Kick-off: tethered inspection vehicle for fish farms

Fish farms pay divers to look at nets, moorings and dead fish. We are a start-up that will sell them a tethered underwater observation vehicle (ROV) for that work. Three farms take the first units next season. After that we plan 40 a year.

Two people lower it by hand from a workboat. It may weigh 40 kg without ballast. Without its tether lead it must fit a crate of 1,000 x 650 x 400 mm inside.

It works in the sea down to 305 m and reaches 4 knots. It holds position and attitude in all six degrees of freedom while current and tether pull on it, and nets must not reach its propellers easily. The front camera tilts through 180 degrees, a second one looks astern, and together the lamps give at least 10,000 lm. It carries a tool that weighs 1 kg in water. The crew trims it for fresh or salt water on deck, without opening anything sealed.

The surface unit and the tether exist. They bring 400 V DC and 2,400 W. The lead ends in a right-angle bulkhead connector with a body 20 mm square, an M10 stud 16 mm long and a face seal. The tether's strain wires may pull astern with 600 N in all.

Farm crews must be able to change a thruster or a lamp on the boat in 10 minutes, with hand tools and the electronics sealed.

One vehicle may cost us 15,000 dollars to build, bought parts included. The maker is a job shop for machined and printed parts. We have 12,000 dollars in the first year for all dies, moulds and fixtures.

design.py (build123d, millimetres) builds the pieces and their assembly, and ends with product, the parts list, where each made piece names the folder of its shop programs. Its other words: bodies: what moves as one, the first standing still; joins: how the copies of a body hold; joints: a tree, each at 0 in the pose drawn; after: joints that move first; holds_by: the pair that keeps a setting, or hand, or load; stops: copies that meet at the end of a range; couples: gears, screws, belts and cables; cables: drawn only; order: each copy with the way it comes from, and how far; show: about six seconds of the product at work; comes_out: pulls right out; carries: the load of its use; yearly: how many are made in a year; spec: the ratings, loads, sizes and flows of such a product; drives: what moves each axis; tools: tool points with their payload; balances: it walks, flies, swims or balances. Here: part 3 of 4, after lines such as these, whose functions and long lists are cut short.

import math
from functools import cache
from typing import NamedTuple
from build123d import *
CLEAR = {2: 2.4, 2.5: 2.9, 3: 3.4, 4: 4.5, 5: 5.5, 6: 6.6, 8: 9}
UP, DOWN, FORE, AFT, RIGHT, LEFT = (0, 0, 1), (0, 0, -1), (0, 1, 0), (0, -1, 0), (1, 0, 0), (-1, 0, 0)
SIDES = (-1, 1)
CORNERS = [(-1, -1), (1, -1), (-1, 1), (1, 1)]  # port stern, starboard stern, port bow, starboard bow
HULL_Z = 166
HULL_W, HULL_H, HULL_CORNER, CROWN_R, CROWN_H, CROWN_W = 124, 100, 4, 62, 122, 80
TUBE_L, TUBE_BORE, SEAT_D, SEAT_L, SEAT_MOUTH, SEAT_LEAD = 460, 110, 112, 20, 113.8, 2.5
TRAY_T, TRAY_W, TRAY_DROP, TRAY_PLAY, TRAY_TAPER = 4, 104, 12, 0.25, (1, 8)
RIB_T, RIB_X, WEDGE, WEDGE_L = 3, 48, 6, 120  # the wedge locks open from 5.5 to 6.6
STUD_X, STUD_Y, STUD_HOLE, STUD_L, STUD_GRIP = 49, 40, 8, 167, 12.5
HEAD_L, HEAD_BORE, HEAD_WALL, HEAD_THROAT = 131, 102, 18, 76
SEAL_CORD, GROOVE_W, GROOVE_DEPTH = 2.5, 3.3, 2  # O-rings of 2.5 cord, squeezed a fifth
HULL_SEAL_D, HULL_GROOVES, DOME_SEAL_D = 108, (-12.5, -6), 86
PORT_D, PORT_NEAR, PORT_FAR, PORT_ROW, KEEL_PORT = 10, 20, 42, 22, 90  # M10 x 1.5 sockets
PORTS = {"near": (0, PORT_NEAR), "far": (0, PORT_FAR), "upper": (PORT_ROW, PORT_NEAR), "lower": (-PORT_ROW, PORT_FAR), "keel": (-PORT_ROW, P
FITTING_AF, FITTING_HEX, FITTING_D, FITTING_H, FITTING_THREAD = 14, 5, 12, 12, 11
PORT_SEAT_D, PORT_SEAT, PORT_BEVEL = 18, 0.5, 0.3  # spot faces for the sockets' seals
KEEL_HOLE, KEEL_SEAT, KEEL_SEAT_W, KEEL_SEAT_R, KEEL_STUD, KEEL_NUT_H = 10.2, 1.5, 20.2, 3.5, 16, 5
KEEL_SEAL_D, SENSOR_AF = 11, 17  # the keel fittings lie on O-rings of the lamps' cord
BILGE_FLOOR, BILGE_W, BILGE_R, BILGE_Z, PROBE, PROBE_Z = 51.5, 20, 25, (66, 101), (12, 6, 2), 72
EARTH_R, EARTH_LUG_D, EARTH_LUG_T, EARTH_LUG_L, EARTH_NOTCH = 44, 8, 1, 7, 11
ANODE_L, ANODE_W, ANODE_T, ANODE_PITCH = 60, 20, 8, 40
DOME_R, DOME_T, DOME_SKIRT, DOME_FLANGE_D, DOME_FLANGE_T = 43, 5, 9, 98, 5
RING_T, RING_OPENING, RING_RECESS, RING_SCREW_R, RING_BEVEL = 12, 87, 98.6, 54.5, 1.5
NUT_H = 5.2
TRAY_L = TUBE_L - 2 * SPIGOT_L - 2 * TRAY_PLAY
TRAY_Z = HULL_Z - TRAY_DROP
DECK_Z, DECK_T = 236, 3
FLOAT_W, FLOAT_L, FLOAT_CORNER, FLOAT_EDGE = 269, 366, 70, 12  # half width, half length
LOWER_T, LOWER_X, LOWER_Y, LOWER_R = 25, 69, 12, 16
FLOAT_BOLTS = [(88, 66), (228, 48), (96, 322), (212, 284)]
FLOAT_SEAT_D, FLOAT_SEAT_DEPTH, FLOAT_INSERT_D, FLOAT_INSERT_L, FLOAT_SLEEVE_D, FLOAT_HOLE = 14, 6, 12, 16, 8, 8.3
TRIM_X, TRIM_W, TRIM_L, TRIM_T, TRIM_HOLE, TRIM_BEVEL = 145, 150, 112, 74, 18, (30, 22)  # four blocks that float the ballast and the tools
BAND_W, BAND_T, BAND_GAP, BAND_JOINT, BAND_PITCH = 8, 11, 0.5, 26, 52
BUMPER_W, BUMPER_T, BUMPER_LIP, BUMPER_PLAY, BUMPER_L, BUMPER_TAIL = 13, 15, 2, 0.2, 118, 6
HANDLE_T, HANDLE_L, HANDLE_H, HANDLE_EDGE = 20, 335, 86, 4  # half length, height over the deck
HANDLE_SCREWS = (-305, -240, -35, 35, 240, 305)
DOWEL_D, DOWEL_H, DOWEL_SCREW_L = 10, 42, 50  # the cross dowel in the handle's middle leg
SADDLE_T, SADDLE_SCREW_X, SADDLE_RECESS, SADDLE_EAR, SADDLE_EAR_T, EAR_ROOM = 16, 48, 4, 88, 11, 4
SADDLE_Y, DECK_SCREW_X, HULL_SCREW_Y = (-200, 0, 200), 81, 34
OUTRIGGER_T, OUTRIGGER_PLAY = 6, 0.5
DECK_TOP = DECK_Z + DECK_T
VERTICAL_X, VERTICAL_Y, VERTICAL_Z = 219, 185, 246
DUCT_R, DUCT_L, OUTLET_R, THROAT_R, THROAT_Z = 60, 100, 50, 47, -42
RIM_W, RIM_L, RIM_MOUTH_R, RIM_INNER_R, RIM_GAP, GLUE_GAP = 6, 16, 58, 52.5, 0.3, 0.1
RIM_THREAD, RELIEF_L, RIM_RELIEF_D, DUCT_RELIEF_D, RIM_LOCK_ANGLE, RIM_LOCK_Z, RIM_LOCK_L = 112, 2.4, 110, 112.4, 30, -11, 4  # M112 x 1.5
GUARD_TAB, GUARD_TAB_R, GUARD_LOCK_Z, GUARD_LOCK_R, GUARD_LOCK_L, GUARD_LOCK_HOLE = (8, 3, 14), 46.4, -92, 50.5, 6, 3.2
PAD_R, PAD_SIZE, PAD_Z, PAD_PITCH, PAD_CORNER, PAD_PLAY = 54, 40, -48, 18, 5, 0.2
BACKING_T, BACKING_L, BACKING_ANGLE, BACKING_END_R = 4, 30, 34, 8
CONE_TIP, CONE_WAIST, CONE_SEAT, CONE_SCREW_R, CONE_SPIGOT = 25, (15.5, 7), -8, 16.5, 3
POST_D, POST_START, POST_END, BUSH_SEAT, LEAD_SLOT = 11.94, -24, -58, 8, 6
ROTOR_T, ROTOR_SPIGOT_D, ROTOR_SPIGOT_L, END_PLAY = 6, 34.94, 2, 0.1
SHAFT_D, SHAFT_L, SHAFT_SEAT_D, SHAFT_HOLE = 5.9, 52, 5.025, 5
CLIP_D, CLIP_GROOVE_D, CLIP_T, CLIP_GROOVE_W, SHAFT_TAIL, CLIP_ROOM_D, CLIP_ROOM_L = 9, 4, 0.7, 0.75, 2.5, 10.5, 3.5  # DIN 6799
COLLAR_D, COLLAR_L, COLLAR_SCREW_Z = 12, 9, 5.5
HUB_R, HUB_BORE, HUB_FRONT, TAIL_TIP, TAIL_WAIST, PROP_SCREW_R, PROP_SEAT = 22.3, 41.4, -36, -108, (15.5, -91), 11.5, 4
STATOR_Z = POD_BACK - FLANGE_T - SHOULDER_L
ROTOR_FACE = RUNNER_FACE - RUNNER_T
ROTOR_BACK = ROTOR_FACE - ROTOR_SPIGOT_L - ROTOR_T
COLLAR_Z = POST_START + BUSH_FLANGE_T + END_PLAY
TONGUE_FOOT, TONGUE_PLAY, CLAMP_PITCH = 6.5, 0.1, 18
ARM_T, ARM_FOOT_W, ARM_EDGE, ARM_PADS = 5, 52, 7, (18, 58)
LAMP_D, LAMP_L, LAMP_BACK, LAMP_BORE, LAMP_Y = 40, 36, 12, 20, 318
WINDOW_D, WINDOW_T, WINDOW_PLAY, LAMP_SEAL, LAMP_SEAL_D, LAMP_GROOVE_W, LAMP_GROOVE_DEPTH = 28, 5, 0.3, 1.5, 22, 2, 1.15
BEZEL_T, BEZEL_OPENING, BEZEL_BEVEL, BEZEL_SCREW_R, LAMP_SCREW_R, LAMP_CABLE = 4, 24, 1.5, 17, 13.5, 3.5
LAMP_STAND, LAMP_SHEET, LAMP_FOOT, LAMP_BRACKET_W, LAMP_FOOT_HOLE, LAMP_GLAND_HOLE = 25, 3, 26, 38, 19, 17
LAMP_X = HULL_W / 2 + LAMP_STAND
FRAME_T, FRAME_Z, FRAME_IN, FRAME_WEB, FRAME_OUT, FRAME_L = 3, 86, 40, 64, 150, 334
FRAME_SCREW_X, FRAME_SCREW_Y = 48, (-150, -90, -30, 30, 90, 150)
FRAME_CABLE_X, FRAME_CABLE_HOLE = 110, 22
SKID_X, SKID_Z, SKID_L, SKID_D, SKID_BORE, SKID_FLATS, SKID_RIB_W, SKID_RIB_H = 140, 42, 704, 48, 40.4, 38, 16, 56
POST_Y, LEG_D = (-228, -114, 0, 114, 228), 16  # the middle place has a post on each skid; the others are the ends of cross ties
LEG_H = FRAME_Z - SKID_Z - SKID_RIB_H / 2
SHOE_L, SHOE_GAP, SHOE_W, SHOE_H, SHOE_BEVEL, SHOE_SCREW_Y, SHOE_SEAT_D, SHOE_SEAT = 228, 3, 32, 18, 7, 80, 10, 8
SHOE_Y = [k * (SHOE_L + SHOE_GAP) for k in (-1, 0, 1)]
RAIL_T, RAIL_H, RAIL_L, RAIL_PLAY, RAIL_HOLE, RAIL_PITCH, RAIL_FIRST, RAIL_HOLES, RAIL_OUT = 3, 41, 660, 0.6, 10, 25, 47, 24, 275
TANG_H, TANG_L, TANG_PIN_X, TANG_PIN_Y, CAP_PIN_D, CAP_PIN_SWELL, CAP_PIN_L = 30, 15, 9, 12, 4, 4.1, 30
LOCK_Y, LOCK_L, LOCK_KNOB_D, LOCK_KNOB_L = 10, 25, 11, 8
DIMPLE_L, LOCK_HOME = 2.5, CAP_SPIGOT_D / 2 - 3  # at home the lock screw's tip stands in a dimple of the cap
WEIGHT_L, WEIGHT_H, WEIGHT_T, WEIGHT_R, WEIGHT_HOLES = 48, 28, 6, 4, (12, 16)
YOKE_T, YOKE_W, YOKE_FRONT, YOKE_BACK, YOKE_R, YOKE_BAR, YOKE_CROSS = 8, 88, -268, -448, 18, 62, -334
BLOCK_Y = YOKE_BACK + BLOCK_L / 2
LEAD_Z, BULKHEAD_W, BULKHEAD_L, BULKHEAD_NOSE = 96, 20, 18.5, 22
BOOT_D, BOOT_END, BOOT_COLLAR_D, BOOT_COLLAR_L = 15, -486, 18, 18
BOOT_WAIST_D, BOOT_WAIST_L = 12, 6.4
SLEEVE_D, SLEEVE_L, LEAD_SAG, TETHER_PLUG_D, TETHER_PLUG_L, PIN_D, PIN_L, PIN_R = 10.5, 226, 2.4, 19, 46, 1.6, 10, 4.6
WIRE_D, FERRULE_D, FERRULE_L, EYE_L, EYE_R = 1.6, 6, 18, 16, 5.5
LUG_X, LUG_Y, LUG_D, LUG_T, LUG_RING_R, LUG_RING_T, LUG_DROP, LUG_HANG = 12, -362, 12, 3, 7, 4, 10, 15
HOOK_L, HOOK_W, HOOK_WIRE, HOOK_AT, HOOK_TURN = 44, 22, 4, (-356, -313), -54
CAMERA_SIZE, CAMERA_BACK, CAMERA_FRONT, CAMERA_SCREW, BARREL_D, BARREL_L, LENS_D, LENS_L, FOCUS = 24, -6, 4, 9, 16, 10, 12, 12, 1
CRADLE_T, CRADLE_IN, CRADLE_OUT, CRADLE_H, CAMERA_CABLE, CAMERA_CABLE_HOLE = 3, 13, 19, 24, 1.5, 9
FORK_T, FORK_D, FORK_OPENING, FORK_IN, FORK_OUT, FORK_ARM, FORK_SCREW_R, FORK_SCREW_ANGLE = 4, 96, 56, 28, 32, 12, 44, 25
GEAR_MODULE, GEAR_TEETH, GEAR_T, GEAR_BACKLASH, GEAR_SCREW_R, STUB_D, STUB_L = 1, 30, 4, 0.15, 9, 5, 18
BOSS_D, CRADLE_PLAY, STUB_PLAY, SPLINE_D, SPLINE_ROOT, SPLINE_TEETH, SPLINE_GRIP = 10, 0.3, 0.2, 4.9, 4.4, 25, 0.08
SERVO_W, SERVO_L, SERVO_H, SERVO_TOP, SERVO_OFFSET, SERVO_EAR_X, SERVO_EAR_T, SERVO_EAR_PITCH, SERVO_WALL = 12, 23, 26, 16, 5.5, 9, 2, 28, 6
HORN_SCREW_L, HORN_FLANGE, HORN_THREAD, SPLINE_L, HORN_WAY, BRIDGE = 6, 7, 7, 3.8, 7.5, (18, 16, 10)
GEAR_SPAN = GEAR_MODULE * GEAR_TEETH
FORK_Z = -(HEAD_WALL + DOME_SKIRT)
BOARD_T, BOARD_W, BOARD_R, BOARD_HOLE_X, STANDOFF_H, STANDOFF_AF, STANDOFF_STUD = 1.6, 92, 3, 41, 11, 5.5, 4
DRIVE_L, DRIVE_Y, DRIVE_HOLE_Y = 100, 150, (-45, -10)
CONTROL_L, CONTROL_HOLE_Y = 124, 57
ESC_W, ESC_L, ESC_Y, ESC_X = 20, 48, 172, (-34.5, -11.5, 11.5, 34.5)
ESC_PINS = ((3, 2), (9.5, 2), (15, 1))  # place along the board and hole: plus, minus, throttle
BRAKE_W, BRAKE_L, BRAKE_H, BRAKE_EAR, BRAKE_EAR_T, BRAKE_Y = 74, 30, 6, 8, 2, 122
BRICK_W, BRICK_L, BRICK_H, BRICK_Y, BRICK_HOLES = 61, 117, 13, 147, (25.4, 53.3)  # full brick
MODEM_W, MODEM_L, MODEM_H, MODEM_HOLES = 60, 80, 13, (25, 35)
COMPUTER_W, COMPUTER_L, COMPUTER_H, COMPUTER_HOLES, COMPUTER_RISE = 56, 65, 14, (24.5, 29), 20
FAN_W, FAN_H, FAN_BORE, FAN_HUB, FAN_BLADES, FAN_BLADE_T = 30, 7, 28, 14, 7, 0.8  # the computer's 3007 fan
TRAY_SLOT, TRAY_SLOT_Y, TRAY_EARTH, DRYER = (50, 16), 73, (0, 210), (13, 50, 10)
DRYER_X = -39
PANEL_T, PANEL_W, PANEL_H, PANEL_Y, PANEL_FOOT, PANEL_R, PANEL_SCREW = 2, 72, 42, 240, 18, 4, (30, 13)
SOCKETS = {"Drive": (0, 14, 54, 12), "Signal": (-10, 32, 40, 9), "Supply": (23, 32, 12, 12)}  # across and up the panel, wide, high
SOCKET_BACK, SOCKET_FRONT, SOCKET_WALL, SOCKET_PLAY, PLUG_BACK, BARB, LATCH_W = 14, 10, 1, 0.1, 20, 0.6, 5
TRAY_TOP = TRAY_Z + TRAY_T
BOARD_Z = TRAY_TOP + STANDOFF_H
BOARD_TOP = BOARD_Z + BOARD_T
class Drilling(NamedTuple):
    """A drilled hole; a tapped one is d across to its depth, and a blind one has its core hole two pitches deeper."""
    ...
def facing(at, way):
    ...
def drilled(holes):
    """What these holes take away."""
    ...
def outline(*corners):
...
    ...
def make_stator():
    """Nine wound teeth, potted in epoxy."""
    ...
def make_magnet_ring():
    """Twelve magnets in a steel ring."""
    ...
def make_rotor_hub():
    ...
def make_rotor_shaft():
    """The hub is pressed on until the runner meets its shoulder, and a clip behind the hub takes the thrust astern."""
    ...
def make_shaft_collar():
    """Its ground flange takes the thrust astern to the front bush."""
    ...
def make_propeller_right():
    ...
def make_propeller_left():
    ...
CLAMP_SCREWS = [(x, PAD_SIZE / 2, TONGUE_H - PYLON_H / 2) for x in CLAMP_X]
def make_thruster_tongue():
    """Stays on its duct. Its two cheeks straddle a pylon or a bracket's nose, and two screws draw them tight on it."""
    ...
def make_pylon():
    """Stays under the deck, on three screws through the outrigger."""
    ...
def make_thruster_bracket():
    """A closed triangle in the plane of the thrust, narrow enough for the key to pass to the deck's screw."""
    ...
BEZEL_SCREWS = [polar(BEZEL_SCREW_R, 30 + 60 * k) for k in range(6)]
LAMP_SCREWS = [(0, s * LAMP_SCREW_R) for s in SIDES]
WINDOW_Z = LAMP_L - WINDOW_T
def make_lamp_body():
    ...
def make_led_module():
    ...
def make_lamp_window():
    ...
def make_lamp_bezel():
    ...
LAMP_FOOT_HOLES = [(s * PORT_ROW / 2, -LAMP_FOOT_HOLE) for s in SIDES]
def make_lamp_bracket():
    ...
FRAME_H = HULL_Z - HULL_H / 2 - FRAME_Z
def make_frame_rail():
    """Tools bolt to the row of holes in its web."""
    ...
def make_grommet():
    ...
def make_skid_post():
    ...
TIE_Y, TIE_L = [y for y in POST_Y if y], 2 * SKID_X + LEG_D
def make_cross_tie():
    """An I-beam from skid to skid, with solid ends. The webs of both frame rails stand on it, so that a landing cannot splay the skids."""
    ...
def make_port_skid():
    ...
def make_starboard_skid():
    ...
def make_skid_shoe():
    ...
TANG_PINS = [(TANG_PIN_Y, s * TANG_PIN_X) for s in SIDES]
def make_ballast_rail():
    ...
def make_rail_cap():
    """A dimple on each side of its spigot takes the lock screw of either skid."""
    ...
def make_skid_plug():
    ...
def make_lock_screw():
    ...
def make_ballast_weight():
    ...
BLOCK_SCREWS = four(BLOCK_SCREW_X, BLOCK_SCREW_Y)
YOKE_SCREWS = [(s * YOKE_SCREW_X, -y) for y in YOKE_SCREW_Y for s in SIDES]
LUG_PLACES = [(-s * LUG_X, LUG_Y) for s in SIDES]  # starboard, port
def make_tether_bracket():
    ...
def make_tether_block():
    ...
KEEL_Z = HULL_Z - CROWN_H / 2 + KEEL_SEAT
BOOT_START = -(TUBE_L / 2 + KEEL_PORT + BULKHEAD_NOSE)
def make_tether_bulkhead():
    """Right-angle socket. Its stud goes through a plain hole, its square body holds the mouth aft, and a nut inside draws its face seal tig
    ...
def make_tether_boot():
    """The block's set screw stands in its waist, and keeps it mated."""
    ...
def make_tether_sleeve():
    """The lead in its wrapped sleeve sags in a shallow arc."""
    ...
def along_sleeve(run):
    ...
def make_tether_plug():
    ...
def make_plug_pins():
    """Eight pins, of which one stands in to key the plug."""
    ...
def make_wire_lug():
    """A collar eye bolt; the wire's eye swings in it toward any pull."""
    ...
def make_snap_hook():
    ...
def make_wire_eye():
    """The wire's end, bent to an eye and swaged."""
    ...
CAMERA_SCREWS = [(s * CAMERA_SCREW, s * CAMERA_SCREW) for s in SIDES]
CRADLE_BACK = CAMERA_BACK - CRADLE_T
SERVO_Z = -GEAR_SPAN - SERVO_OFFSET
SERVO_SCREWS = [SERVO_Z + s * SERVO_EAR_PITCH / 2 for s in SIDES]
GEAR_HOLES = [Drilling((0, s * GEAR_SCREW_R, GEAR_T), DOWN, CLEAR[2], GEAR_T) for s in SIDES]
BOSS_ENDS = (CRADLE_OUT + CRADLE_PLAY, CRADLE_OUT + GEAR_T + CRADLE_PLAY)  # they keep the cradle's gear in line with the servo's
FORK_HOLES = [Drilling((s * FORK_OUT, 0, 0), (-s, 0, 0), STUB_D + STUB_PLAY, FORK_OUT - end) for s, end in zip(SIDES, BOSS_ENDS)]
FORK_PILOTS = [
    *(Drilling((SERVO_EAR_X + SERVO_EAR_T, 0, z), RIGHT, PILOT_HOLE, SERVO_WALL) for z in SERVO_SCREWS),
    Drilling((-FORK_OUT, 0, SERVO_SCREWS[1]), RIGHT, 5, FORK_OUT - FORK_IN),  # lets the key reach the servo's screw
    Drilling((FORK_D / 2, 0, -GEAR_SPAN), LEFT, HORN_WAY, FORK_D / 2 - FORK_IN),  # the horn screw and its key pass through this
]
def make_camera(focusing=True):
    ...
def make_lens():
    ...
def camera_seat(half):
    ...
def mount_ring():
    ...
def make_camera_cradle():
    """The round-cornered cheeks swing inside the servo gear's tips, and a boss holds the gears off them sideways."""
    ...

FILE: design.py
def make_camera_fork():
    """A ring in the head, two arms for the stub pins, and a wall for the servo. A bridge closes the ring behind the horn screw's way."""
    half = FORK_ARM / 2
    with BuildPart() as fork:
        extrude(mount_ring(), -FORK_T)
        with Locations((FORK_IN + BRIDGE[0] / 2, 0, FORK_Z)):
            Box(*BRIDGE, align=TOP)
        for x in (-FORK_OUT, FORK_IN):
            extrude(Plane.YZ.offset(x) * outline((-half - 5, FORK_Z), (half + 5, FORK_Z), (half, half, half - 1), (-half, half, half - 1)), FORK_OUT - FORK_IN)
        for s, end in zip(SIDES, BOSS_ENDS):
            with Locations(facing((s * end, 0, 0), (s, 0, 0))):
                Cylinder(BOSS_D / 2, FORK_IN - end, align=BASE)
        with BuildSketch(Plane.YZ.offset(SERVO_EAR_X + SERVO_EAR_T)):
            with Locations((0, SERVO_Z)):
                RectangleRounded(SERVO_W + 10, SERVO_EAR_PITCH + 6, 2)
            with Locations((0, FORK_Z - FORK_T / 2)):
                Rectangle(FORK_OPENING, FORK_T)
            with Locations((0, SERVO_Z)):
                Rectangle(SERVO_W + 0.6, SERVO_L + 0.6, mode=Mode.SUBTRACT)
        extrude(amount=SERVO_WALL)
        add(drilled(FORK_HOLES + FORK_PILOTS), mode=Mode.SUBTRACT)
    return fork.part


def make_camera_mount():
    with BuildPart() as mount:
        extrude(mount_ring(), -FORK_T)
        extrude(camera_seat(CRADLE_OUT), CRADLE_T)
        for s in SIDES:
            leg = outline((s * FORK_IN, FORK_Z), (s * FORK_OUT, FORK_Z), (s * CRADLE_OUT, CAMERA_BACK), (s * (CRADLE_OUT - 4), CAMERA_BACK))
            extrude(Plane.XZ * leg, CRADLE_H / 2 - 2, both=True)
    return mount.part


def spline(less=0):
    """The servo's standard output: 25 teeth, 4.9 across."""
    return outline(*[polar(((SPLINE_D, SPLINE_ROOT)[k % 2] - less) / 2, 180 * k / SPLINE_TEETH) for k in range(2 * SPLINE_TEETH)])


@cache
def gear_section():
    """Involute teeth, 20 degrees."""
    pitch_r, pressure = GEAR_SPAN / 2, math.radians(20)
    base_r, root_r, tip_r = pitch_r * math.cos(pressure), pitch_r - 1.25 * GEAR_MODULE, pitch_r + GEAR_MODULE

    def flank(r, tooth, side):
        roll = math.acos(min(base_r / r, 1))
        half = (math.pi * GEAR_MODULE / 2 - GEAR_BACKLASH) / (2 * pitch_r) + math.tan(pressure) - pressure - math.tan(roll) + roll
        return polar(r, 360 * tooth / GEAR_TEETH + side * math.degrees(half))

    with BuildSketch() as teeth:
        with BuildLine():
            for k in range(GEAR_TEETH):
                for side in SIDES:
                    Line(flank(root_r, k, side), flank(base_r, k, side))
                    ThreePointArc(*(flank(r, k, side) for r in (base_r, pitch_r, tip_r)))
                Line(flank(tip_r, k, -1), flank(tip_r, k, 1))
                Line(flank(root_r, k, 1), flank(root_r, k + 1, -1))
        make_face()
    return teeth.sketch


def make_tilt_gear():
    with BuildPart() as gear:
        extrude(gear_section(), GEAR_T, dir=UP)
        Hole((STUB_D + GLUE_GAP) / 2)
        add(drilled(GEAR_HOLES), mode=Mode.SUBTRACT)
    return gear.part


def make_servo_gear():
    with BuildPart() as gear:
        extrude(gear_section(), GEAR_T, dir=UP)
        extrude(spline(SPLINE_GRIP), GEAR_T, mode=Mode.SUBTRACT)
    return gear.part


def make_servo_case():
    with BuildPart() as case:
        with Locations((SERVO_TOP - SERVO_H / 2, 0, SERVO_Z)):
            Box(SERVO_H, SERVO_W, SERVO_L)
        with BuildSketch(Plane.YZ.offset(SERVO_EAR_X)):
            with Locations((0, SERVO_Z)):
                Rectangle(SERVO_W, SERVO_EAR_PITCH + 5)
            with Locations([(0, z) for z in SERVO_SCREWS]):
                Circle(CLEAR[2] / 2, mode=Mode.SUBTRACT)
        extrude(amount=SERVO_EAR_T)
        with BuildSketch(Plane.YZ.offset(SERVO_TOP)):
            with Locations((0, -GEAR_SPAN)):
                Circle(4.05)
        extrude(amount=-3, mode=Mode.SUBTRACT)
    return case.part


def make_servo_output():
    """Its spline ends short of the gear's face, so that the horn screw clamps the gear on its shoulder."""
    with BuildPart() as output:
        Cylinder(4, CRADLE_OUT - SERVO_TOP + 2.9, align=TOP)
        extrude(spline(), SPLINE_L)
        with Locations((0, 0, SPLINE_L)):
            Hole(2.5 / 2, HORN_THREAD)
    return output.part


# ================================================================ electronics
DRIVE_HOLES = [(s * BOARD_HOLE_X, y) for y in DRIVE_HOLE_Y for s in SIDES]
CONTROL_HOLES = four(BOARD_HOLE_X, CONTROL_HOLE_Y)
BOARD_POSTS = [*((e * x, e * (DRIVE_Y + y)) for e in SIDES for x, y in DRIVE_HOLES), *CONTROL_HOLES]
BRICK_SCREWS = [(x, e * BRICK_Y + y) for e in SIDES for x, y in four(*BRICK_HOLES)]
ESC_HOLES = [(x, ESC_Y - DRIVE_Y) for x in ESC_X]
ESC_SCREWS = [(x, e * ESC_Y) for e in SIDES for x in ESC_X]
BRAKE_HOLES = [(s * (BRAKE_W - BRAKE_EAR) / 2, 0) for s in SIDES]
BRAKE_SCREWS = [(x, e * BRAKE_Y) for e in SIDES for x, _ in BRAKE_HOLES]
PANEL_HOLES = [(s * PANEL_SCREW[0], -PANEL_SCREW[1]) for s in SIDES]
PANEL_SCREWS = [(x, e * (PANEL_Y + y)) for e in SIDES for x, y in PANEL_HOLES]
TRAY_TAPS = [
    *(Drilling((x, y, TRAY_T), DOWN, 3, TRAY_T, True) for x, y in BOARD_POSTS + ESC_SCREWS + BRAKE_SCREWS + PANEL_SCREWS + BRICK_SCREWS + four(*MODEM_HOLES)),
    *(Drilling((e * TRAY_EARTH[0], e * TRAY_EARTH[1], TRAY_T), DOWN, 4, TRAY_T, True) for e in SIDES),
]


@cache
def tray_blank():
    """Its corners taper into the grooves. A narrower end reaches out of each mouth of the tube, for a plug panel."""
    x, y = TRAY_W / 2, TRAY_L / 2
    side = [(x - TRAY_TAPER[0], -y), (x, TRAY_TAPER[1] - y), (x, y - TRAY_TAPER[1]), (x - TRAY_TAPER[0], y)]
    with BuildSketch() as blank:
        add(outline(*side, *[(-u, -v) for u, v in side]))
        RectangleRounded(PANEL_W, 2 * PANEL_Y, 2)
        with Locations([(0, s * TRAY_SLOT_Y) for s in SIDES]):
            SlotOverall(*TRAY_SLOT, mode=Mode.SUBTRACT)
    return blank.sketch


def make_tray():
    with BuildPart() as tray:
        extrude(tray_blank(), TRAY_T)
        add(drilled(TRAY_TAPS), mode=Mode.SUBTRACT)
    return tray.part


@cache
def panel_face():
    """The plug panel seen from the tube, with its cut-outs."""
    half = PANEL_W / 2
    with BuildSketch() as face:
        add(outline((-half, -PANEL_H), (half, -PANEL_H), (half, PANEL_H, PANEL_R), (-half, PANEL_H, PANEL_R)))
        for x, z, wide, high in SOCKETS.values():
            with Locations((x, z)):
                Rectangle(wide + 2 * SOCKET_PLAY, high + 2 * SOCKET_PLAY, mode=Mode.SUBTRACT)
    return face.sketch


def make_plug_panel():
    """Stands just outside the tube's mouth, where fingers reach it. All leads of a head end here, in three plugs."""
    t = PANEL_T
    with BuildPart() as panel:
        extrude(Plane.YZ * outline((-PANEL_FOOT, 0), (0, 0, 2 * t), (0, PANEL_H), (-t, PANEL_H), (-t, t, t), (-PANEL_FOOT, t)), PANEL_W, both=True)
        extrude(Plane.XZ * panel_face(), 2 * PANEL_FOOT, both=True, mode=Mode.INTERSECT)
        with Locations(PANEL_HOLES):
            Hole(CLEAR[3] / 2)
    return panel.part


def socket_mouth(wide, high, play=0):
    """One cut corner keys the plug."""
    x, y = wide / 2 - SOCKET_WALL - play, high / 2 - SOCKET_WALL - play
    return outline((-x, -y), (x - 2, -y), (x, 2 - y), (x, y), (-x, y))


@cache
def make_panel_socket(name):
    """Snaps into its cut-out from the head's side; z = 0 is the panel's face."""
    wide, high = SOCKETS[name][2:]
    with BuildPart() as socket:
        with Locations((0, 0, SOCKET_FRONT)):
            Box(wide, high, SOCKET_FRONT + SOCKET_BACK, align=TOP)
        Box(wide + 4, high, SOCKET_WALL, align=BASE)
        x, z = wide / 2, -PANEL_T
        extrude(Plane.XZ * outline((-x - BARB, z), (x + BARB, z), (x, z - 4), (-x, z - 4)), LATCH_W / 2, both=True)
        extrude(Plane.YZ * outline((high / 2, SOCKET_FRONT / 2), (high / 2 + BARB, SOCKET_FRONT / 2), (high / 2, SOCKET_FRONT - 2)), LATCH_W / 2, both=True)
        extrude(Plane.XY.offset(SOCKET_WALL) * socket_mouth(wide, high), SOCKET_FRONT, mode=Mode.SUBTRACT)
    return socket.part


@cache
def make_panel_plug(name):
    """A thumb latch hooks behind the socket's ramp."""
    wide, high = SOCKETS[name][2:]
    y, arm, hook = high / 2, high / 2 + BARB + SOCKET_PLAY, SOCKET_FRONT / 2 - SOCKET_PLAY
    with BuildPart() as plug:
        with Locations((0, 0, PLUG_BACK)):
            Box(wide, high, PLUG_BACK - SOCKET_FRONT, align=TOP)
        extrude(Plane.XY.offset(SOCKET_FRONT) * socket_mouth(wide, high, SOCKET_PLAY), 2 * SOCKET_WALL - SOCKET_FRONT)
        latch = outline((y, PLUG_BACK), (y, PLUG_BACK - 3), (arm, PLUG_BACK - 3), (arm, hook), (y + SOCKET_PLAY, hook), (arm, hook - 2), (arm + SOCKET_WALL, hook - 2), (arm + SOCKET_WALL, PLUG_BACK))
        extrude(Plane.YZ * latch, LATCH_W / 2, both=True)
    return plug.part


def make_wedge_lock():
    """Five wedges on one screw, whose socket faces the tube's mouth."""
    with BuildPart() as lock:
        Box(WEDGE, WEDGE_L, WEDGE, align=BASE)
        for k in (-3, -1, 1, 3):
            with Locations(Pos(0, k * WEDGE_L / 10, WEDGE / 2) * Rot(X=45 if k in (-3, 1) else -45)):
                Box(WEDGE, 0.3, 2 * WEDGE, mode=Mode.SUBTRACT)
        with Locations((0, 0, WEDGE / 2)):
            Cylinder(1.5, WEDGE_L, rotation=(90, 0, 0))
        with BuildSketch(Plane.XZ.offset(-WEDGE_L / 2)):
            with Locations((0, WEDGE / 2)):
                RegularPolygon(1.25, 6, major_radius=False)
        extrude(amount=2, mode=Mode.SUBTRACT)
    return lock.part


def plate(wide, long, high, holes=(), small_holes=()):
    """With holes for M3 and for M2.5."""
    with BuildPart() as body:
        with BuildSketch():
            RectangleRounded(wide, long, BOARD_R)
            for d, places in ((3.2, holes), (2.7, small_holes)):
                if places:
                    with Locations(places):
                        Circle(d / 2, mode=Mode.SUBTRACT)
        extrude(amount=high)
    return body.part


def make_thruster_board():
    with BuildPart() as board:
        add(plate(BOARD_W, DRIVE_L, BOARD_T, DRIVE_HOLES + ESC_HOLES))
        for y, d in ESC_PINS:
            with Locations([(x, y) for x in ESC_X]):
                Hole(d / 2)
    return board.part


def make_control_board():
    return plate(BOARD_W, CONTROL_L, BOARD_T, CONTROL_HOLES, four(*COMPUTER_HOLES))


def make_speed_controller():
    """One screw through the board and its middle presses its metal base on the tray, on thermal paste."""
    with BuildPart() as controller:
        add(plate(ESC_W, ESC_L, STANDOFF_H, [(0, 0)]))
        for y, d in ESC_PINS:
            with Locations((0, DRIVE_Y + y - ESC_Y, STANDOFF_H)):
                Cylinder(d / 2 - 0.1, 2 * BOARD_T, align=BASE)
    return controller.part


def make_brake_resistor():
    """Screwed flat on the tray, on thermal paste."""
    with BuildPart() as resistor:
        add(plate(BRAKE_W, BRAKE_L, BRAKE_EAR_T, BRAKE_HOLES))
        Box(BRAKE_W - 2 * BRAKE_EAR, BRAKE_L, BRAKE_H, align=BASE)
    return resistor.part


def make_converter():
    return plate(BRICK_W, BRICK_L, BRICK_H, four(*BRICK_HOLES))


def make_modem():
    return plate(MODEM_W, MODEM_L, MODEM_H, four(*MODEM_HOLES))


def make_desiccant():
    return plate(*DRYER)

def make_computer():
    """The 65 x 56 single-board outline, with holes at 58 x 49. Its fan blows down through the fins, and stirs the hull's air."""
    with BuildPart() as computer:
        add(plate(COMPUTER_W, COMPUTER_L, BOARD_T, small_holes=four(*COMPUTER_HOLES)))
        Box(COMPUTER_W - 16, COMPUTER_L, COMPUTER_H - 4, align=BASE)
        with GridLocations(5, 0, 7, 1):
            Box(1.5, COMPUTER_L - 20, COMPUTER_H, align=BASE)
        with BuildSketch(Plane.XY.offset(COMPUTER_H)):
            Rectangle(FAN_W, FAN_W)
            Circle(FAN_BORE / 2, mode=Mode.SUBTRACT)
            Circle(FAN_HUB / 2)
            with PolarLocations(FAN_HUB / 2, FAN_BLADES):  # straight blades
                Rectangle(FAN_BORE - FAN_HUB - 2 * FAN_BLADE_T, FAN_BLADE_T)
        extrude(amount=FAN_H)
    return computer.part


# ================================================================ where the copies stand
def on(places, *local):
    """Each local place on each of the places."""
    return [place * one for place in places for one in local]


def up(points, z):
    return [Pos(x, y, z) for x, y in points]


def down(points, z):
    return [Pos(x, y, z) * Rot(X=180) for x, y in points]


HALVES = [Rot(Z=180), Rot()]  # stern, bow
HULL = Location(Plane((0, 0, HULL_Z), x_dir=LEFT, z_dir=FORE))
HEADS = on(HALVES, HULL * Pos(Z=TUBE_L / 2))
DOMES = on(HEADS, Pos(Z=HEAD_L + DOME_SKIRT))
REAR, FRONT = DOMES
THRUSTERS = [level_thruster(*c) for c in CORNERS] + [vertical_thruster(*c) for c in CORNERS]
RIGHT_HANDED, LEFT_HANDED = (0, 3, 4, 7), (1, 2, 5, 6)
LAMPS = [
    *(Location(Plane((s * LAMP_X, y, HULL_Z + z), x_dir=(s, 0, 0), z_dir=(0, y, 0))) for y, z in ((-LAMP_Y, 0), (LAMP_Y, PORT_ROW), (LAMP_Y, -PORT_ROW)) for s in SIDES),
    *(Location(Plane((s * LAMP_X, LAMP_Y, FRAME_Z - LAMP_STAND), x_dir=DOWN, z_dir=FORE)) for s in SIDES),
]
BRACKETS = [Location(Plane((sx * HULL_W / 2, sy * VERTICAL_Y, HULL_Z - HULL_SCREW_Y), x_dir=(sx, 0, 0), z_dir=(0, -sx, 0))) for sx, sy in CORNERS]
SKIDS = [Pos(s * SKID_X, 0, SKID_Z - HULL_Z) * HULL for s in SIDES]
CAPS = [place * Pos(Z=-SKID_L / 2 - out) for place, out in zip(SKIDS, (RAIL_OUT, 0))]
RAILS = on(CAPS, Rot(Y=-90))
WEIGHT_BOLTS = [(RAIL_FIRST + (k + j) * RAIL_PITCH, 0) for k in WEIGHT_HOLES for j in (0, 1)]
LOCKS = [facing((s * (SKID_X - reach - LOCK_L), LOCK_Y - SKID_L / 2, SKID_Z), (-s, 0, 0)) for s, reach in zip(SIDES, (RAIL_T / 2, LOCK_HOME))]
BOOT = Location(Plane((0, BOOT_START, LEAD_Z), x_dir=RIGHT, z_dir=AFT))
SLEEVE = BOOT * Pos(Z=BOOT_START - BOOT_END)
TETHER_PLUG = SLEEVE * along_sleeve(SLEEVE_L)
LUGS = up(LUG_PLACES, FRAME_Z - YOKE_T)
HOOK = Pos(*HOOK_AT, EYE_R) * Rot(Z=HOOK_TURN)
EYES = [
    *(HOOK * Pos(HOOK_L / 2 - HOOK_WIRE / 2 - 1, y) * Rot(Z=turn) for y, turn in ((3, 8), (-3, -10))),
    *on(LUGS, Pos(Z=-LUG_DROP) * Rot(X=LUG_HANG) * Location(Plane((0, 0, 0), x_dir=AFT, z_dir=RIGHT)) * Pos(X=LUG_RING_R - LUG_RING_T / 2 + EYE_R - WIRE_D - 0.1)),
]
SERVO_SHAFT = FRONT * Pos(CRADLE_OUT, 0, -GEAR_SPAN) * Rot(Y=90) * Rot(Z=180 / GEAR_TEETH)


def port(name, sx, sy):
    """On the port's spot face, z out of the head's side."""
    rise, far = PORTS[name]
    return Location(Plane((sx * (HULL_W / 2 - PORT_SEAT), sy * (TUBE_L / 2 + far), HULL_Z + rise), x_dir=(0, sy, 0), z_dir=(sx, 0, 0)))


def on_panels(name):
    """A socket's place at each end of the tray, z toward the head; the latch faces away from the other row."""
    x, z, *_ = SOCKETS[name]
    return on(PANELS, Location(Plane((x, 0, z), x_dir=LEFT if z > PANEL_H / 2 else RIGHT, z_dir=FORE)))


MOTOR_PORTS = [*(("upper" if sy < 0 else "far", sx, sy) for sx, sy in CORNERS), *(("near", sx, sy) for sx, sy in CORNERS)]
LAMP_PORTS = [(name, sx, sy) for name, sy in (("far", -1), ("upper", 1), ("lower", 1), ("keel", 1)) for sx in SIDES]
SPARE_PORTS = [("lower", -1, -1), ("lower", 1, -1), ("keel", 1, -1)]
MOTOR_PLUGS, LAMP_PLUGS = ([port(*p) * Pos(Z=FITTING_HEX) for p in ports] for ports in (MOTOR_PORTS, LAMP_PORTS))
LAMP_FEET = on(LAMPS, *[facing((LAMP_SHEET - LAMP_STAND, y, z), RIGHT) for y, z in LAMP_FOOT_HOLES])
ANODES = on(HALVES, Pos(HULL_W / 2, 0, HULL_Z - HULL_SCREW_Y) * Rot(Y=90))
BLANKS = on(HEADS, *[facing(hole.at, -Vector(hole.along)) for hole in SPARE_HOLES])
HEAD_LUGS = on(HEADS, Pos(0, EARTH_R, HEAD_L - HEAD_WALL) * Rot(Y=180))
TRAY_LUGS = on(HALVES, Pos(*TRAY_EARTH, TRAY_TOP) * Rot(Z=-90))
PANELS = on(HALVES, Pos(0, PANEL_Y, TRAY_TOP))
KEEL_NUTS, PROBES = (on(HALVES, Pos(0, TUBE_L / 2 + z, HULL_Z - BILGE_FLOOR)) for z in (KEEL_PORT, PROBE_Z))
TRIM_FLOATS = [Pos(sx * TRIM_X, sy * FLOAT_BOLTS[0][1], DECK_Z - LOWER_T) * Rot(Z=90 - 90 * sx) for sx, sy in CORNERS]

if __name__ == "__main__":
    hull_head, dome, dome_ring, saddle = make_hull_head(), make_dome(), make_dome_ring(), make_saddle()
    edge_band, corner_bumper, side_bumper, upper_float, float_insert = make_edge_band(), make_corner_bumper(), make_side_bumper(), make_upper_float(), make_float_insert()
    lower_left, propeller_left, bracket, backing, runner = make_lower_float_left(), make_propeller_left(), make_thruster_bracket(), make_backing_plate(), make_thrust_runner()
    duct, rim, nose_cone, motor_base, bush, stator, magnet_ring = make_duct(), make_duct_rim(), make_nose_cone(), make_motor_base(), make_bush(), make_stator(), make_magnet_ring()
    cross, rotor_hub, rotor_shaft, collar, pylon, tie = make_strut_cross(), make_rotor_hub(), make_rotor_shaft(), make_shaft_collar(), make_pylon(), make_cross_tie()
    lamp_body, led_module, window, bezel, lamp_bracket = make_lamp_body(), make_led_module(), make_lamp_window(), make_lamp_bezel(), make_lamp_bracket()
    frame_rail, post, shoe, rail, cap, plug, lock, weight = make_frame_rail(), make_skid_post(), make_skid_shoe(), make_ballast_rail(), make_rail_cap(), make_skid_plug(), make_lock_screw(), make_ballast_weight()
    lug, eye, thruster_board, speed_controller, converter = make_wire_lug(), make_wire_eye(), make_thruster_board(), make_speed_controller(), make_converter()
    tongue, clip, cap_pin, anode, earth_lug, wedge_lock, wet_plug = make_thruster_tongue(), make_shaft_clip(), make_grooved_pin(), make_anode(), make_earth_lug(), make_wedge_lock(), make_wet_plug()
    outrigger, trim_float, clinch_nut, panel, probe, brake_resistor = make_outrigger(), make_trim_float(), make_clinch_nut(), make_plug_panel(), make_leak_probe(), make_brake_resistor()
    band_top, yoke_z, computer_z = DECK_TOP + BAND_T, FRAME_Z - YOKE_T, BOARD_TOP + COMPUTER_RISE
    assembly = Compound(children=[
        HULL * make_hull_tube(),  # Hull tube-1
        *[p * hull_head for p in HEADS],  # Hull head
        *[p * make_o_ring(HULL_SEAL_D, SEAL_CORD) for p in on(HEADS, *[Pos(Z=z) for z in HULL_GROOVES])],  # Hull seal
        *[p * make_o_ring(DOME_SEAL_D, SEAL_CORD) for p in on(HEADS, Pos(Z=HEAD_L - GROOVE_DEPTH / 2))],  # Dome seal
        *[p * dome for p in DOMES],  # Dome
        *[p * dome_ring for p in on(HEADS, Pos(Z=HEAD_L))],  # Dome ring
        *[p * make_screw(4, 20, True) for p in on(HEADS, *up(RING_SCREWS, HEAD_L + RING_T))],  # Ring screw
        *[p * make_pin(6, STUD_L, True) for p in on(HEADS, *up(STUDS, STUD_L - STUD_GRIP))],  # Hull stud
        *[p * make_nut(6, NUT_H) for p in on(HEADS, *up(STUDS, HEAD_L + RING_T))],  # Stud nut
        *[p * make_nut(6, 4.8, 12, True) for p in on(HEADS, *up(STUDS, HEAD_L + RING_T + NUT_H))],  # Dome nut
        *[port(*p) * make_fitting() for p in MOTOR_PORTS],  # Motor socket
        *[p * wet_plug for p in MOTOR_PLUGS],  # Motor plug
        *[port(*p) * make_fitting() for p in LAMP_PORTS],  # Lamp socket
        *[p * wet_plug for p in LAMP_PLUGS],  # Lamp plug
        *[port(*p) * make_fitting(13.5, 26) for p in SPARE_PORTS],  # Auxiliary socket
        port("keel", -1, -1) * make_fitting(9, 16),  # Vent plug-1
        facing((0, TUBE_L / 2 + KEEL_PORT, KEEL_Z), DOWN) * make_depth_sensor(),  # Depth sensor-1
        *[Pos(0, s * (TUBE_L / 2 + KEEL_PORT), KEEL_Z - LAMP_GROOVE_DEPTH / 2) * make_o_ring(KEEL_SEAL_D, LAMP_SEAL) for s in SIDES],  # Keel seal
        *[p * make_nut(10, KEEL_NUT_H) for p in KEEL_NUTS],  # Keel nut
        *[p * probe for p in PROBES],  # Leak probe
        *[p * earth_lug for p in HEAD_LUGS + TRAY_LUGS],  # Earth lug
        *[p * make_screw(4, 8, True) for p in on(HEAD_LUGS, Pos(Z=EARTH_LUG_T))],  # Head earth screw
        *[p * make_screw(4, 5, True) for p in on(TRAY_LUGS, Pos(Z=EARTH_LUG_T))],  # Tray earth screw
        *[p * make_screw(4, 5, True) for p in BLANKS],  # Blanking screw
        *[p * anode for p in ANODES],  # Anode
        *[p * make_screw(5, 16) for p in on(ANODES, *[Pos(0, s * ANODE_PITCH / 2, ANODE_T) for s in SIDES])],  # Anode screw
        *[HULL * Pos(Z=y - SADDLE_T / 2) * saddle for y in SADDLE_Y],  # Saddle
        *[Pos(s * SADDLE_SCREW_X, y, HULL_Z + SADDLE_SEAT) * make_screw(5, 25, True) for s in SIDES for y in SADDLE_Y],  # Saddle screw
        Pos(Z=DECK_Z) * make_deck(),  # Deck-1
        *[p * outrigger for p in on(HALVES, Pos(Z=DECK_TOP))],  # Outrigger
        *[p * clinch_nut for p in up(DECK_NUTS, DECK_TOP)],  # Deck nut
        *[p * make_screw(6, 20, True) for p in down(DECK_SCREWS, DECK_Z - SADDLE_EAR_T)],  # Deck screw
        *[p * edge_band for p in on(HALVES, Pos(Z=DECK_TOP))],  # Edge band
        *[p * make_screw(3, 14, True) for p in up(BAND_SCREWS, band_top)],  # Band screw
        *[Pos(sx * CORNER_CENTRE[0], sy * CORNER_CENTRE[1], band_top) * Rot(Z=turn) * corner_bumper for (sx, sy), turn in zip(CORNERS, (180, 270, 90, 0))],  # Corner bumper
        *[p * side_bumper for p in on(HALVES, Pos(0, FLOAT_L, band_top), Pos(FLOAT_W, 0, band_top) * Rot(Z=-90))],  # Side bumper
        *[p * make_screw(3, 16, True) for p in up(BUMPER_SCREWS, band_top + BUMPER_LIP)],  # Bumper screw
        *[p * upper_float for p in on(HALVES, Pos(Z=DECK_TOP))],  # Upper float
        *[p * float_insert for p in up(FLOAT_SCREWS, DECK_TOP)],  # Float insert
        *[p * make_lower_float_right() for p in on(HALVES, Pos(Z=DECK_Z))],  # Lower float right
        *[p * lower_left for p in on(HALVES, Pos(Z=DECK_Z))],  # Lower float left
        *[p * trim_float for p in TRIM_FLOATS],  # Trim float
        *[p * make_sleeve(FLOAT_SLEEVE_D, 5.3, LOWER_T - FLOAT_SEAT_DEPTH) for p in up(FLOAT_SCREWS, DECK_Z)],  # Float sleeve
        *[p * make_screw(5, 35, True, 11.8) for p in down(FLOAT_SCREWS, DECK_Z - LOWER_T + FLOAT_SEAT_DEPTH)],  # Float screw
        Location(Plane.YZ.offset(-HANDLE_T / 2)) * Pos(Y=DECK_TOP) * make_handle(),  # Handle-1
        *[p * make_screw(6, 30, True) for p in down([(0, y) for y in HANDLE_SCREWS], DECK_Z)],  # Handle screw
        Pos(Z=DECK_TOP + DOWEL_H) * make_cross_dowel(),  # Cross dowel-1
        Pos(Z=DECK_Z) * Rot(X=180) * make_screw(6, DOWEL_SCREW_L, True),  # Dowel screw-1
        *[p * duct for p in THRUSTERS],  # Duct
        *[p * cross for p in THRUSTERS],  # Strut cross
        *[p * rim for p in THRUSTERS],  # Duct rim
        *[p * make_set_screw(3, RIM_LOCK_L) for p in on(THRUSTERS, RIM_LOCK)],  # Rim screw
        *[p * backing for p in THRUSTERS],  # Backing plate
        *[p * nose_cone for p in THRUSTERS],  # Nose cone
        *[p * make_screw(3, 25) for p in on(THRUSTERS, *up(CONE_SCREWS, CONE_SEAT))],  # Cone screw
        *[p * motor_base for p in THRUSTERS],  # Motor base
        *[p * bush for p in on(THRUSTERS, Pos(Z=POST_START), Pos(Z=POST_END) * Rot(X=180))],  # Bush
        *[p * stator for p in on(THRUSTERS, Pos(Z=STATOR_Z))],  # Stator
        *[p * magnet_ring for p in on(THRUSTERS, Pos(Z=ROTOR_BACK + ROTOR_T))],  # Magnet ring
        *[p * rotor_hub for p in THRUSTERS],  # Rotor hub
        *[p * runner for p in on(THRUSTERS, Pos(Z=ROTOR_FACE))],  # Thrust runner
        *[p * rotor_shaft for p in THRUSTERS],  # Rotor shaft
        *[p * clip for p in on(THRUSTERS, Pos(Z=ROTOR_BACK - CLIP_T))],  # Shaft clip
        *[p * collar for p in on(THRUSTERS, Pos(Z=COLLAR_Z))],  # Shaft collar
        *[p * make_set_screw(4, 4) for p in on(THRUSTERS, facing((SHAFT_D / 2 + 4, 0, COLLAR_Z + COLLAR_SCREW_Z), RIGHT))],  # Collar screw
        *[THRUSTERS[k] * make_propeller_right() for k in RIGHT_HANDED],  # Propeller right
        *[THRUSTERS[k] * propeller_left for k in LEFT_HANDED],  # Propeller left
        *[p * make_screw(3, 10) for p in on(THRUSTERS, *down(PROP_SCREWS, ROTOR_BACK - PROP_SEAT))],  # Propeller screw
        *[p * make_outlet_guard() for p in THRUSTERS],  # Outlet guard
        *[p * make_set_screw(3, GUARD_LOCK_L) for p in on(THRUSTERS, *GUARD_LOCKS)],  # Guard screw
        *[p * tongue for p in TONGUES],  # Thruster tongue
        *[p * make_screw(4, 14, True) for p in on(TONGUES, *up(four(PAD_PITCH / 2, PAD_PITCH / 2), TONGUE_FOOT))],  # Tongue screw
        *[p * pylon for p in PYLONS],  # Pylon
        *[p * make_screw(5, 20, True) for p in up(PYLON_SCREWS, DECK_TOP + OUTRIGGER_T)],  # Pylon screw
        *[p * make_screw(5, 40) for p in on(TONGUES, *[facing(at, FORE) for at in CLAMP_SCREWS])],  # Clamp screw
        *[p * bracket for p in BRACKETS],  # Thruster bracket
        *[p * make_screw(5, 14) for p in on(BRACKETS, *[facing((ARM_T, rise, z), RIGHT) for z, rise in ARM_SCREWS])],  # Bracket screw
        *[p * lamp_body for p in LAMPS],  # Lamp body
        *[p * led_module for p in on(LAMPS, Pos(Z=LAMP_BACK))],  # LED module
        *[p * make_o_ring(LAMP_SEAL_D, LAMP_SEAL) for p in on(LAMPS, Pos(Z=WINDOW_Z - LAMP_GROOVE_DEPTH / 2))],  # Lamp seal
        *[p * window for p in on(LAMPS, Pos(Z=WINDOW_Z))],  # Lamp window
        *[p * bezel for p in on(LAMPS, Pos(Z=LAMP_L))],  # Lamp bezel
        *[p * make_screw(2.5, 8, True) for p in on(LAMPS, *up(BEZEL_SCREWS, LAMP_L + BEZEL_T))],  # Bezel screw
        *[p * make_fitting(bore=LAMP_CABLE + 0.4) for p in on(LAMPS, Rot(X=180))],  # Lamp penetrator
        *[p * lamp_bracket for p in LAMPS],  # Lamp bracket
        *[p * make_screw(3, 8, True) for p in on(LAMPS, *down(LAMP_SCREWS, -LAMP_SHEET))],  # Lamp screw
        *[p * make_screw(4, 8, True) for p in LAMP_FEET[:12]],  # Lamp foot screw
        *[p * make_screw(4, 12, True) for p in LAMP_FEET[12:]],  # Keel lamp screw
        *[p * make_nut(4, 3.2, 5) for p in on(LAMP_FEET[12:], Pos(Z=-LAMP_SHEET - FRAME_T) * Rot(X=180))],  # Keel lamp nut
        *[p * frame_rail for p in on(HALVES, Pos(Z=FRAME_Z))],  # Frame rail
        *[p * make_screw(5, 12) for p in down([(s * FRAME_SCREW_X, y) for s in SIDES for y in FRAME_SCREW_Y], FRAME_Z + FRAME_H - FRAME_T)],  # Frame screw
        *[Pos(s * FRAME_CABLE_X, TUBE_L / 2 + PORT_NEAR, FRAME_Z) * make_grommet() for s in SIDES],  # Grommet
        *[Pos(s * SKID_X, 0, FRAME_Z - LEG_H) * post for s in SIDES],  # Skid post
        *[Pos(0, y, FRAME_Z - LEG_H) * tie for y in TIE_Y],  # Cross tie
        *[Pos(s * SKID_X, y, FRAME_Z + FRAME_T) * make_screw(5, 25, True) for s in SIDES for y in POST_Y],  # Post screw
        SKIDS[0] * make_port_skid(),  # Port skid-1
        SKIDS[1] * make_starboard_skid(),  # Starboard skid-1
        *[Pos(s * SKID_X, y) * Rot(Z=90) * shoe for s in SIDES for y in SHOE_Y],  # Skid shoe
        *[p * make_screw(5, 12) for p in down([(s * SKID_X, y + e * SHOE_SCREW_Y) for s in SIDES for y in SHOE_Y for e in SIDES], SHOE_SEAT)],  # Shoe screw
        *[p * plug for p in on(SKIDS, Pos(Z=SKID_L / 2) * Rot(X=180))],  # Skid plug
        *[Pos(s * SKID_X, SKID_L / 2 - LOCK_Y, SKID_Z + SKID_RIB_H / 2) * make_set_screw(5, 16) for s in SIDES],  # Plug screw
        *[p * rail for p in RAILS],  # Ballast rail
        *[p * cap for p in CAPS],  # Rail cap
        *[p * cap_pin for p in on(RAILS, *up(TANG_PINS, -CAP_PIN_L / 2))],  # Cap pin
        *[p * weight for p in on(RAILS, *[Pos(RAIL_FIRST + (k + 0.5) * RAIL_PITCH, 0, z) for z in (RAIL_T / 2, -RAIL_T / 2 - WEIGHT_T) for k in WEIGHT_HOLES])],  # Ballast weight
        *[p * make_screw(6, 25, True) for p in on(RAILS, *up(WEIGHT_BOLTS, RAIL_T / 2 + WEIGHT_T))],  # Weight bolt
        *[p * make_nut(6, NUT_H, 7) for p in on(RAILS, *down(WEIGHT_BOLTS, -RAIL_T / 2 - WEIGHT_T))],  # Weight nut
        *[p * lock for p in LOCKS],  # Lock screw
        Pos(Z=yoke_z) * make_tether_bracket(),  # Tether bracket-1
        *[p * make_screw(5, 10, True) for p in up(YOKE_SCREWS, FRAME_Z + FRAME_T)],  # Tether bracket screw
        Pos(0, BLOCK_Y, FRAME_Z) * make_tether_block(),  # Tether block-1
        *[Pos(x, BLOCK_Y + y, yoke_z) * Rot(X=180) * make_screw(5, 22) for x, y in BLOCK_SCREWS],  # Block screw
        facing((BOOT_WAIST_D / 2 + 20, BLOCK_Y, LEAD_Z), RIGHT) * make_set_screw(6, 20),  # Boot screw-1
        Pos(0, -TUBE_L / 2 - KEEL_PORT, KEEL_Z) * make_tether_bulkhead(),  # Tether bulkhead-1
        BOOT * make_tether_boot(),  # Tether boot-1
        SLEEVE * make_tether_sleeve(),  # Tether sleeve-1
        TETHER_PLUG * make_tether_plug(),  # Tether plug-1
        TETHER_PLUG * Pos(Z=TETHER_PLUG_L) * make_plug_pins(),  # Plug pins-1
        *[p * lug for p in LUGS],  # Wire lug
        *[p * eye for p in EYES],  # Wire eye
        HOOK * make_snap_hook(),  # Snap hook-1
        REAR * make_camera_mount(),  # Camera mount-1
        REAR * make_camera(False),  # Rear camera-1
        FRONT * make_camera_fork(),  # Camera fork-1
        *[p * make_screw(3, 10) for p in on(DOMES, *down(FORK_SCREWS, FORK_Z - FORK_T))],  # Mount screw
        FRONT * make_camera_cradle(),  # Camera cradle-1
        FRONT * make_camera(),  # Front camera-1
        FRONT * Pos(Z=CAMERA_FRONT) * make_lens(),  # Camera lens-1
        *[p * make_screw(2, 6) for p in on(DOMES, *down(CAMERA_SCREWS, CRADLE_BACK))],  # Camera screw
        *[FRONT * facing((s * (FORK_OUT - STUB_L), 0, 0), (s, 0, 0)) * make_pin(STUB_D, STUB_L) for s in SIDES],  # Stub pin
        FRONT * Pos(X=CRADLE_OUT) * Rot(Y=90) * make_tilt_gear(),  # Tilt gear-1
        SERVO_SHAFT * make_servo_gear(),  # Servo gear-1
        SERVO_SHAFT * Pos(Z=GEAR_T) * make_screw(2.5, HORN_SCREW_L, True, HORN_FLANGE),  # Horn screw-1
        *[FRONT * facing((CRADLE_OUT + GEAR_T, s * GEAR_SCREW_R, 0), RIGHT) * make_tapping_screw(9.5) for s in SIDES],  # Gear screw
        FRONT * make_servo_case(),  # Servo case-1
        SERVO_SHAFT * make_servo_output(),  # Servo output-1

        *[FRONT * facing((SERVO_EAR_X, 0, z), LEFT) * make_tapping_screw(6.5) for z in SERVO_SCREWS],  # Servo screw
        Pos(Z=TRAY_Z) * make_tray(),  # Tray-1
        *[p * panel for p in PANELS],  # Plug panel
        *[p * make_screw(3, 6, True) for p in up(PANEL_SCREWS, TRAY_TOP + PANEL_T)],  # Panel screw
        *[p * make_panel_socket("Drive") for p in on_panels("Drive")],  # Drive socket
        *[p * make_panel_plug("Drive") for p in on_panels("Drive")],  # Drive plug
        *[p * make_panel_socket("Signal") for p in on_panels("Signal")],  # Signal socket
        *[p * make_panel_plug("Signal") for p in on_panels("Signal")],  # Signal plug
        *[p * make_panel_socket("Supply") for p in on_panels("Supply")],  # Supply socket
        *[p * make_panel_plug("Supply") for p in on_panels("Supply")],  # Supply plug
        *[p * wedge_lock for p in on(HALVES, *[Pos(s * (TRAY_W - WEDGE) / 2, BRICK_Y, TRAY_TOP) for s in SIDES])],  # Wedge lock
        Pos(DRYER_X, BRICK_Y + DRYER[1] / 2, TRAY_Z - DRYER[2]) * make_desiccant(),  # Desiccant-1
        *[p * converter for p in on(HALVES, Pos(0, BRICK_Y, TRAY_Z - BRICK_H))],  # Converter
        Pos(Z=TRAY_Z - MODEM_H) * make_modem(),  # Tether modem-1
        *[p * make_screw(3, 16) for p in down(BRICK_SCREWS + four(*MODEM_HOLES), TRAY_Z - BRICK_H)],  # Module screw
        *[p * brake_resistor for p in on(HALVES, Pos(0, BRAKE_Y, TRAY_TOP))],  # Brake resistor
        *[p * make_screw(3, 6, True) for p in up(BRAKE_SCREWS, TRAY_TOP + BRAKE_EAR_T)],  # Resistor screw
        *[p * make_standoff(STANDOFF_H) for p in up(BOARD_POSTS, TRAY_TOP)],  # Standoff
        *[p * speed_controller for p in on(HALVES, *[Pos(x, ESC_Y, TRAY_TOP) for x in ESC_X])],  # Speed controller
        *[p * thruster_board for p in on(HALVES, Pos(0, DRIVE_Y, BOARD_Z))],  # Thruster board
        Pos(Z=BOARD_Z) * make_control_board(),  # Control board-1
        *[p * make_screw(3, 6, True) for p in up(BOARD_POSTS, BOARD_TOP)],  # Board screw
        *[p * make_screw(3, 16, True) for p in up(ESC_SCREWS, BOARD_TOP)],  # Controller screw
        *[p * make_sleeve(5, 2.5, COMPUTER_RISE) for p in up(four(*COMPUTER_HOLES), computer_z)],  # Computer spacer
        Pos(Z=computer_z) * make_computer(),  # Computer-1
        *[p * make_screw(2.5, 6, True) for p in down(four(*COMPUTER_HOLES), BOARD_Z) + up(four(*COMPUTER_HOLES), computer_z + BOARD_T)],  # Computer screw
    ])


# ================================================================ the product
def named(piece, *numbers):
    return [f"{piece}-{n}" for n in numbers]


def share(piece, each, k=0):
    """The copies of the k-th unit, where each unit has so many."""
    return named(piece, *range(k * each + 1, (k + 1) * each + 1))


def put(copies, way=None, travel=None, place=None):
    step = {"put": [copies] if isinstance(copies, str) else copies}
    if way:
        step.update({"from": [round(v, 6) for v in (heading(place, way) if place else way)], "travel": travel})
    return step


def propeller(k):
    return f"Propeller right-{RIGHT_HANDED.index(k) + 1}" if k in RIGHT_HANDED else f"Propeller left-{LEFT_HANDED.index(k) + 1}"


PROPELLERS = [f"{end} {side} {kind}" for kind in ("horizontal", "vertical") for end in ("stern", "bow") for side in ("port", "starboard")]
SIDE_NAMES = ("port", "starboard")


def thruster_steps(k):
    p, n = THRUSTERS[k], k + 1
    return [
        {"group": f"rotor {n}", "steps": [
            put(f"Rotor hub-{n}"), put(f"Thrust runner-{n}", UP, 10, p), put(f"Rotor shaft-{n}", UP, 16, p), put(f"Shaft clip-{n}", LEFT, 10, p), put(f"Magnet ring-{n}", UP, 62, p)]},
        {"group": f"motor {n}", "steps": [
            put(f"Motor base-{n}"), put(f"Stator-{n}", DOWN, 28, p), put(f"Bush-{2 * n - 1}", UP, 10, p), put(f"Bush-{2 * n}", DOWN, 10, p),
            put(f"@rotor {n}", DOWN, 56, p), put(f"Shaft collar-{n}", UP, 12, p), put(f"Collar screw-{n}", RIGHT, 8, p)]},
        {"group": f"pod {n}", "steps": [  # the cable, with its plug on, is laid sideways into the base's slot, the strut's slit and the duct's notch
            put(f"Strut cross-{n}"), put(f"@motor {n}", DOWN, 30, p), put(f"Nose cone-{n}", UP, 16, p), put(share("Cone screw", 2, k), UP, 55, p)]},
        {"group": f"thruster {n}", "steps": [
            put(f"Duct-{n}"), {"put": [f"Backing plate-{n}"], "path": [[round(v, 3) for v in heading(p, way)] for way in ((-2 * BACKING_T, 0, 0), (0, 0, -DUCT_L))]},
            put(f"Thruster tongue-{n}", RIGHT, 10, p), put(share("Tongue screw", 4, k), RIGHT, 36, p),
            put(f"@pod {n}", UP, 80, p), put(f"Duct rim-{n}", UP, 44, p), put(f"Rim screw-{n}", UP, 8, p * RIM_LOCK),
            put(propeller(k), DOWN, 70, p), put(share("Propeller screw", 2, k), DOWN, 52, p),
            put(f"Outlet guard-{n}", DOWN, 20, p), *(put(f"Guard screw-{2 * k + j + 1}", UP, 8, p * lock) for j, lock in enumerate(GUARD_LOCKS))]},
    ]


def lamp_steps(k):
    p, n = LAMPS[k], k + 1
    return {"group": f"lamp {n}", "steps": [
        put(f"Lamp body-{n}"), put(f"Lamp penetrator-{n}", DOWN, 15, p), put(f"LED module-{n}", UP, 28, p), put(f"Lamp seal-{n}", UP, 10, p), put(f"Lamp window-{n}", UP, 10, p),
        put(f"Lamp bezel-{n}", UP, 5, p), put(share("Bezel screw", 6, k), UP, 12, p), put(f"Lamp bracket-{n}", DOWN, 16, p), put(share("Lamp screw", 2, k), DOWN, 12, p)]}


def head_steps(k, keel_fitting):
    p, n = HEADS[k], k + 1
    ports = (("Motor socket", MOTOR_PORTS), ("Lamp socket", LAMP_PORTS), ("Auxiliary socket", SPARE_PORTS), ("Vent plug", [("keel", -1, -1)]))
    fittings = [put([f"{piece}-{j + 1}" for piece, places in ports for j, (_, sx, sy) in enumerate(places) if (sx, sy) == (side, SIDES[k])], (side, 0, 0), 15) for side in SIDES]
    return {"group": f"head {n}", "steps": [
        put(f"Hull head-{n}"), put(f"Hull seal-{2 * n}", DOWN, 20, p), put(f"Hull seal-{2 * n - 1}", DOWN, 12, p),
        put(f"Keel seal-{n}", DOWN, 10), put(keel_fitting, DOWN, 20), *({"put": [f"{piece}-{n}"], "path": [(0, 0, BILGE_R), (0, SIDES[k] * HEAD_L / 2, 0)]} for piece in ("Keel nut", "Leak probe")),
        put(f"@camera {n}", DOWN, 200, p), put(share("Mount screw", 2, k), DOWN, 150, p), put(f"Earth lug-{n}", DOWN, 150, p), put(f"Head earth screw-{n}", DOWN, 150, p), *fittings,
        *(put(f"Blanking screw-{j + 1}", UP, 8, BLANKS[j]) for j in (2 * k, 2 * k + 1)),
        put(f"Dome seal-{n}", UP, 45, p), put(f"Dome-{n}", UP, 45, p), put(f"Dome ring-{n}", UP, 55, p), put(share("Ring screw", 6, k), UP, 25, p)]}


def rail_steps(k):
    p, n = RAILS[k], k + 1
    return {"group": f"rail {n}", "steps": [
        put(f"Ballast rail-{n}"), put(f"Rail cap-{n}", LEFT, 20, p), put(share("Cap pin", 2, k), UP, 40, p),
        put(share("Ballast weight", 2, 2 * k), UP, 10, p), put(share("Weight bolt", 4, k), UP, 30, p), put(share("Ballast weight", 2, 2 * k + 1), DOWN, 20, p), put(share("Weight nut", 4, k), DOWN, 10, p)]}


def skid_steps(k):
    n = k + 1
    return {"group": f"skid {n}", "steps": [
        put(f"{SIDE_NAMES[k].capitalize()} skid-1"), put(share("Skid shoe", 3, k), DOWN, 10), put(share("Shoe screw", 6, k), DOWN, 25), put(f"Skid plug-{n}", FORE, 25), put(f"Plug screw-{n}", UP, 20)]}


ORDER = [
    *(step for k in range(8) for step in thruster_steps(k)),
    *(lamp_steps(k) for k in range(8)),
    {"group": "camera 1", "steps": [put("Camera mount-1"), put("Rear camera-1", UP, 10, REAR), put(share("Camera screw", 2, 0), DOWN, 30, REAR)]},
    {"group": "cradle", "steps": [
        put("Camera cradle-1"), put("Front camera-1", UP, 16, FRONT), put("Camera lens-1", UP, 14, FRONT), put(share("Camera screw", 2, 1), DOWN, 10, FRONT),
        put("Tilt gear-1", RIGHT, 10, FRONT), put(share("Gear screw", 2), RIGHT, 12, FRONT)]},
    {"group": "camera 2", "steps": [
        put("Camera fork-1"), {"put": ["Servo case-1", "Servo output-1"], "path": [(13, 0, 0), (0, -40, 0)]}, put(share("Servo screw", 2), LEFT, 12, FRONT),
        {"put": ["Servo gear-1"], "path": [(-GEAR_T - 0.4, 0, 0), (0, -30, 0)]}, put("Horn screw-1", RIGHT, 34, FRONT),
        put("@cradle", UP, 30, FRONT), put("Stub pin-1", LEFT, 20, FRONT), put("Stub pin-2", RIGHT, 20, FRONT)]},
    head_steps(0, "Tether bulkhead-1"),
    head_steps(1, "Depth sensor-1"),
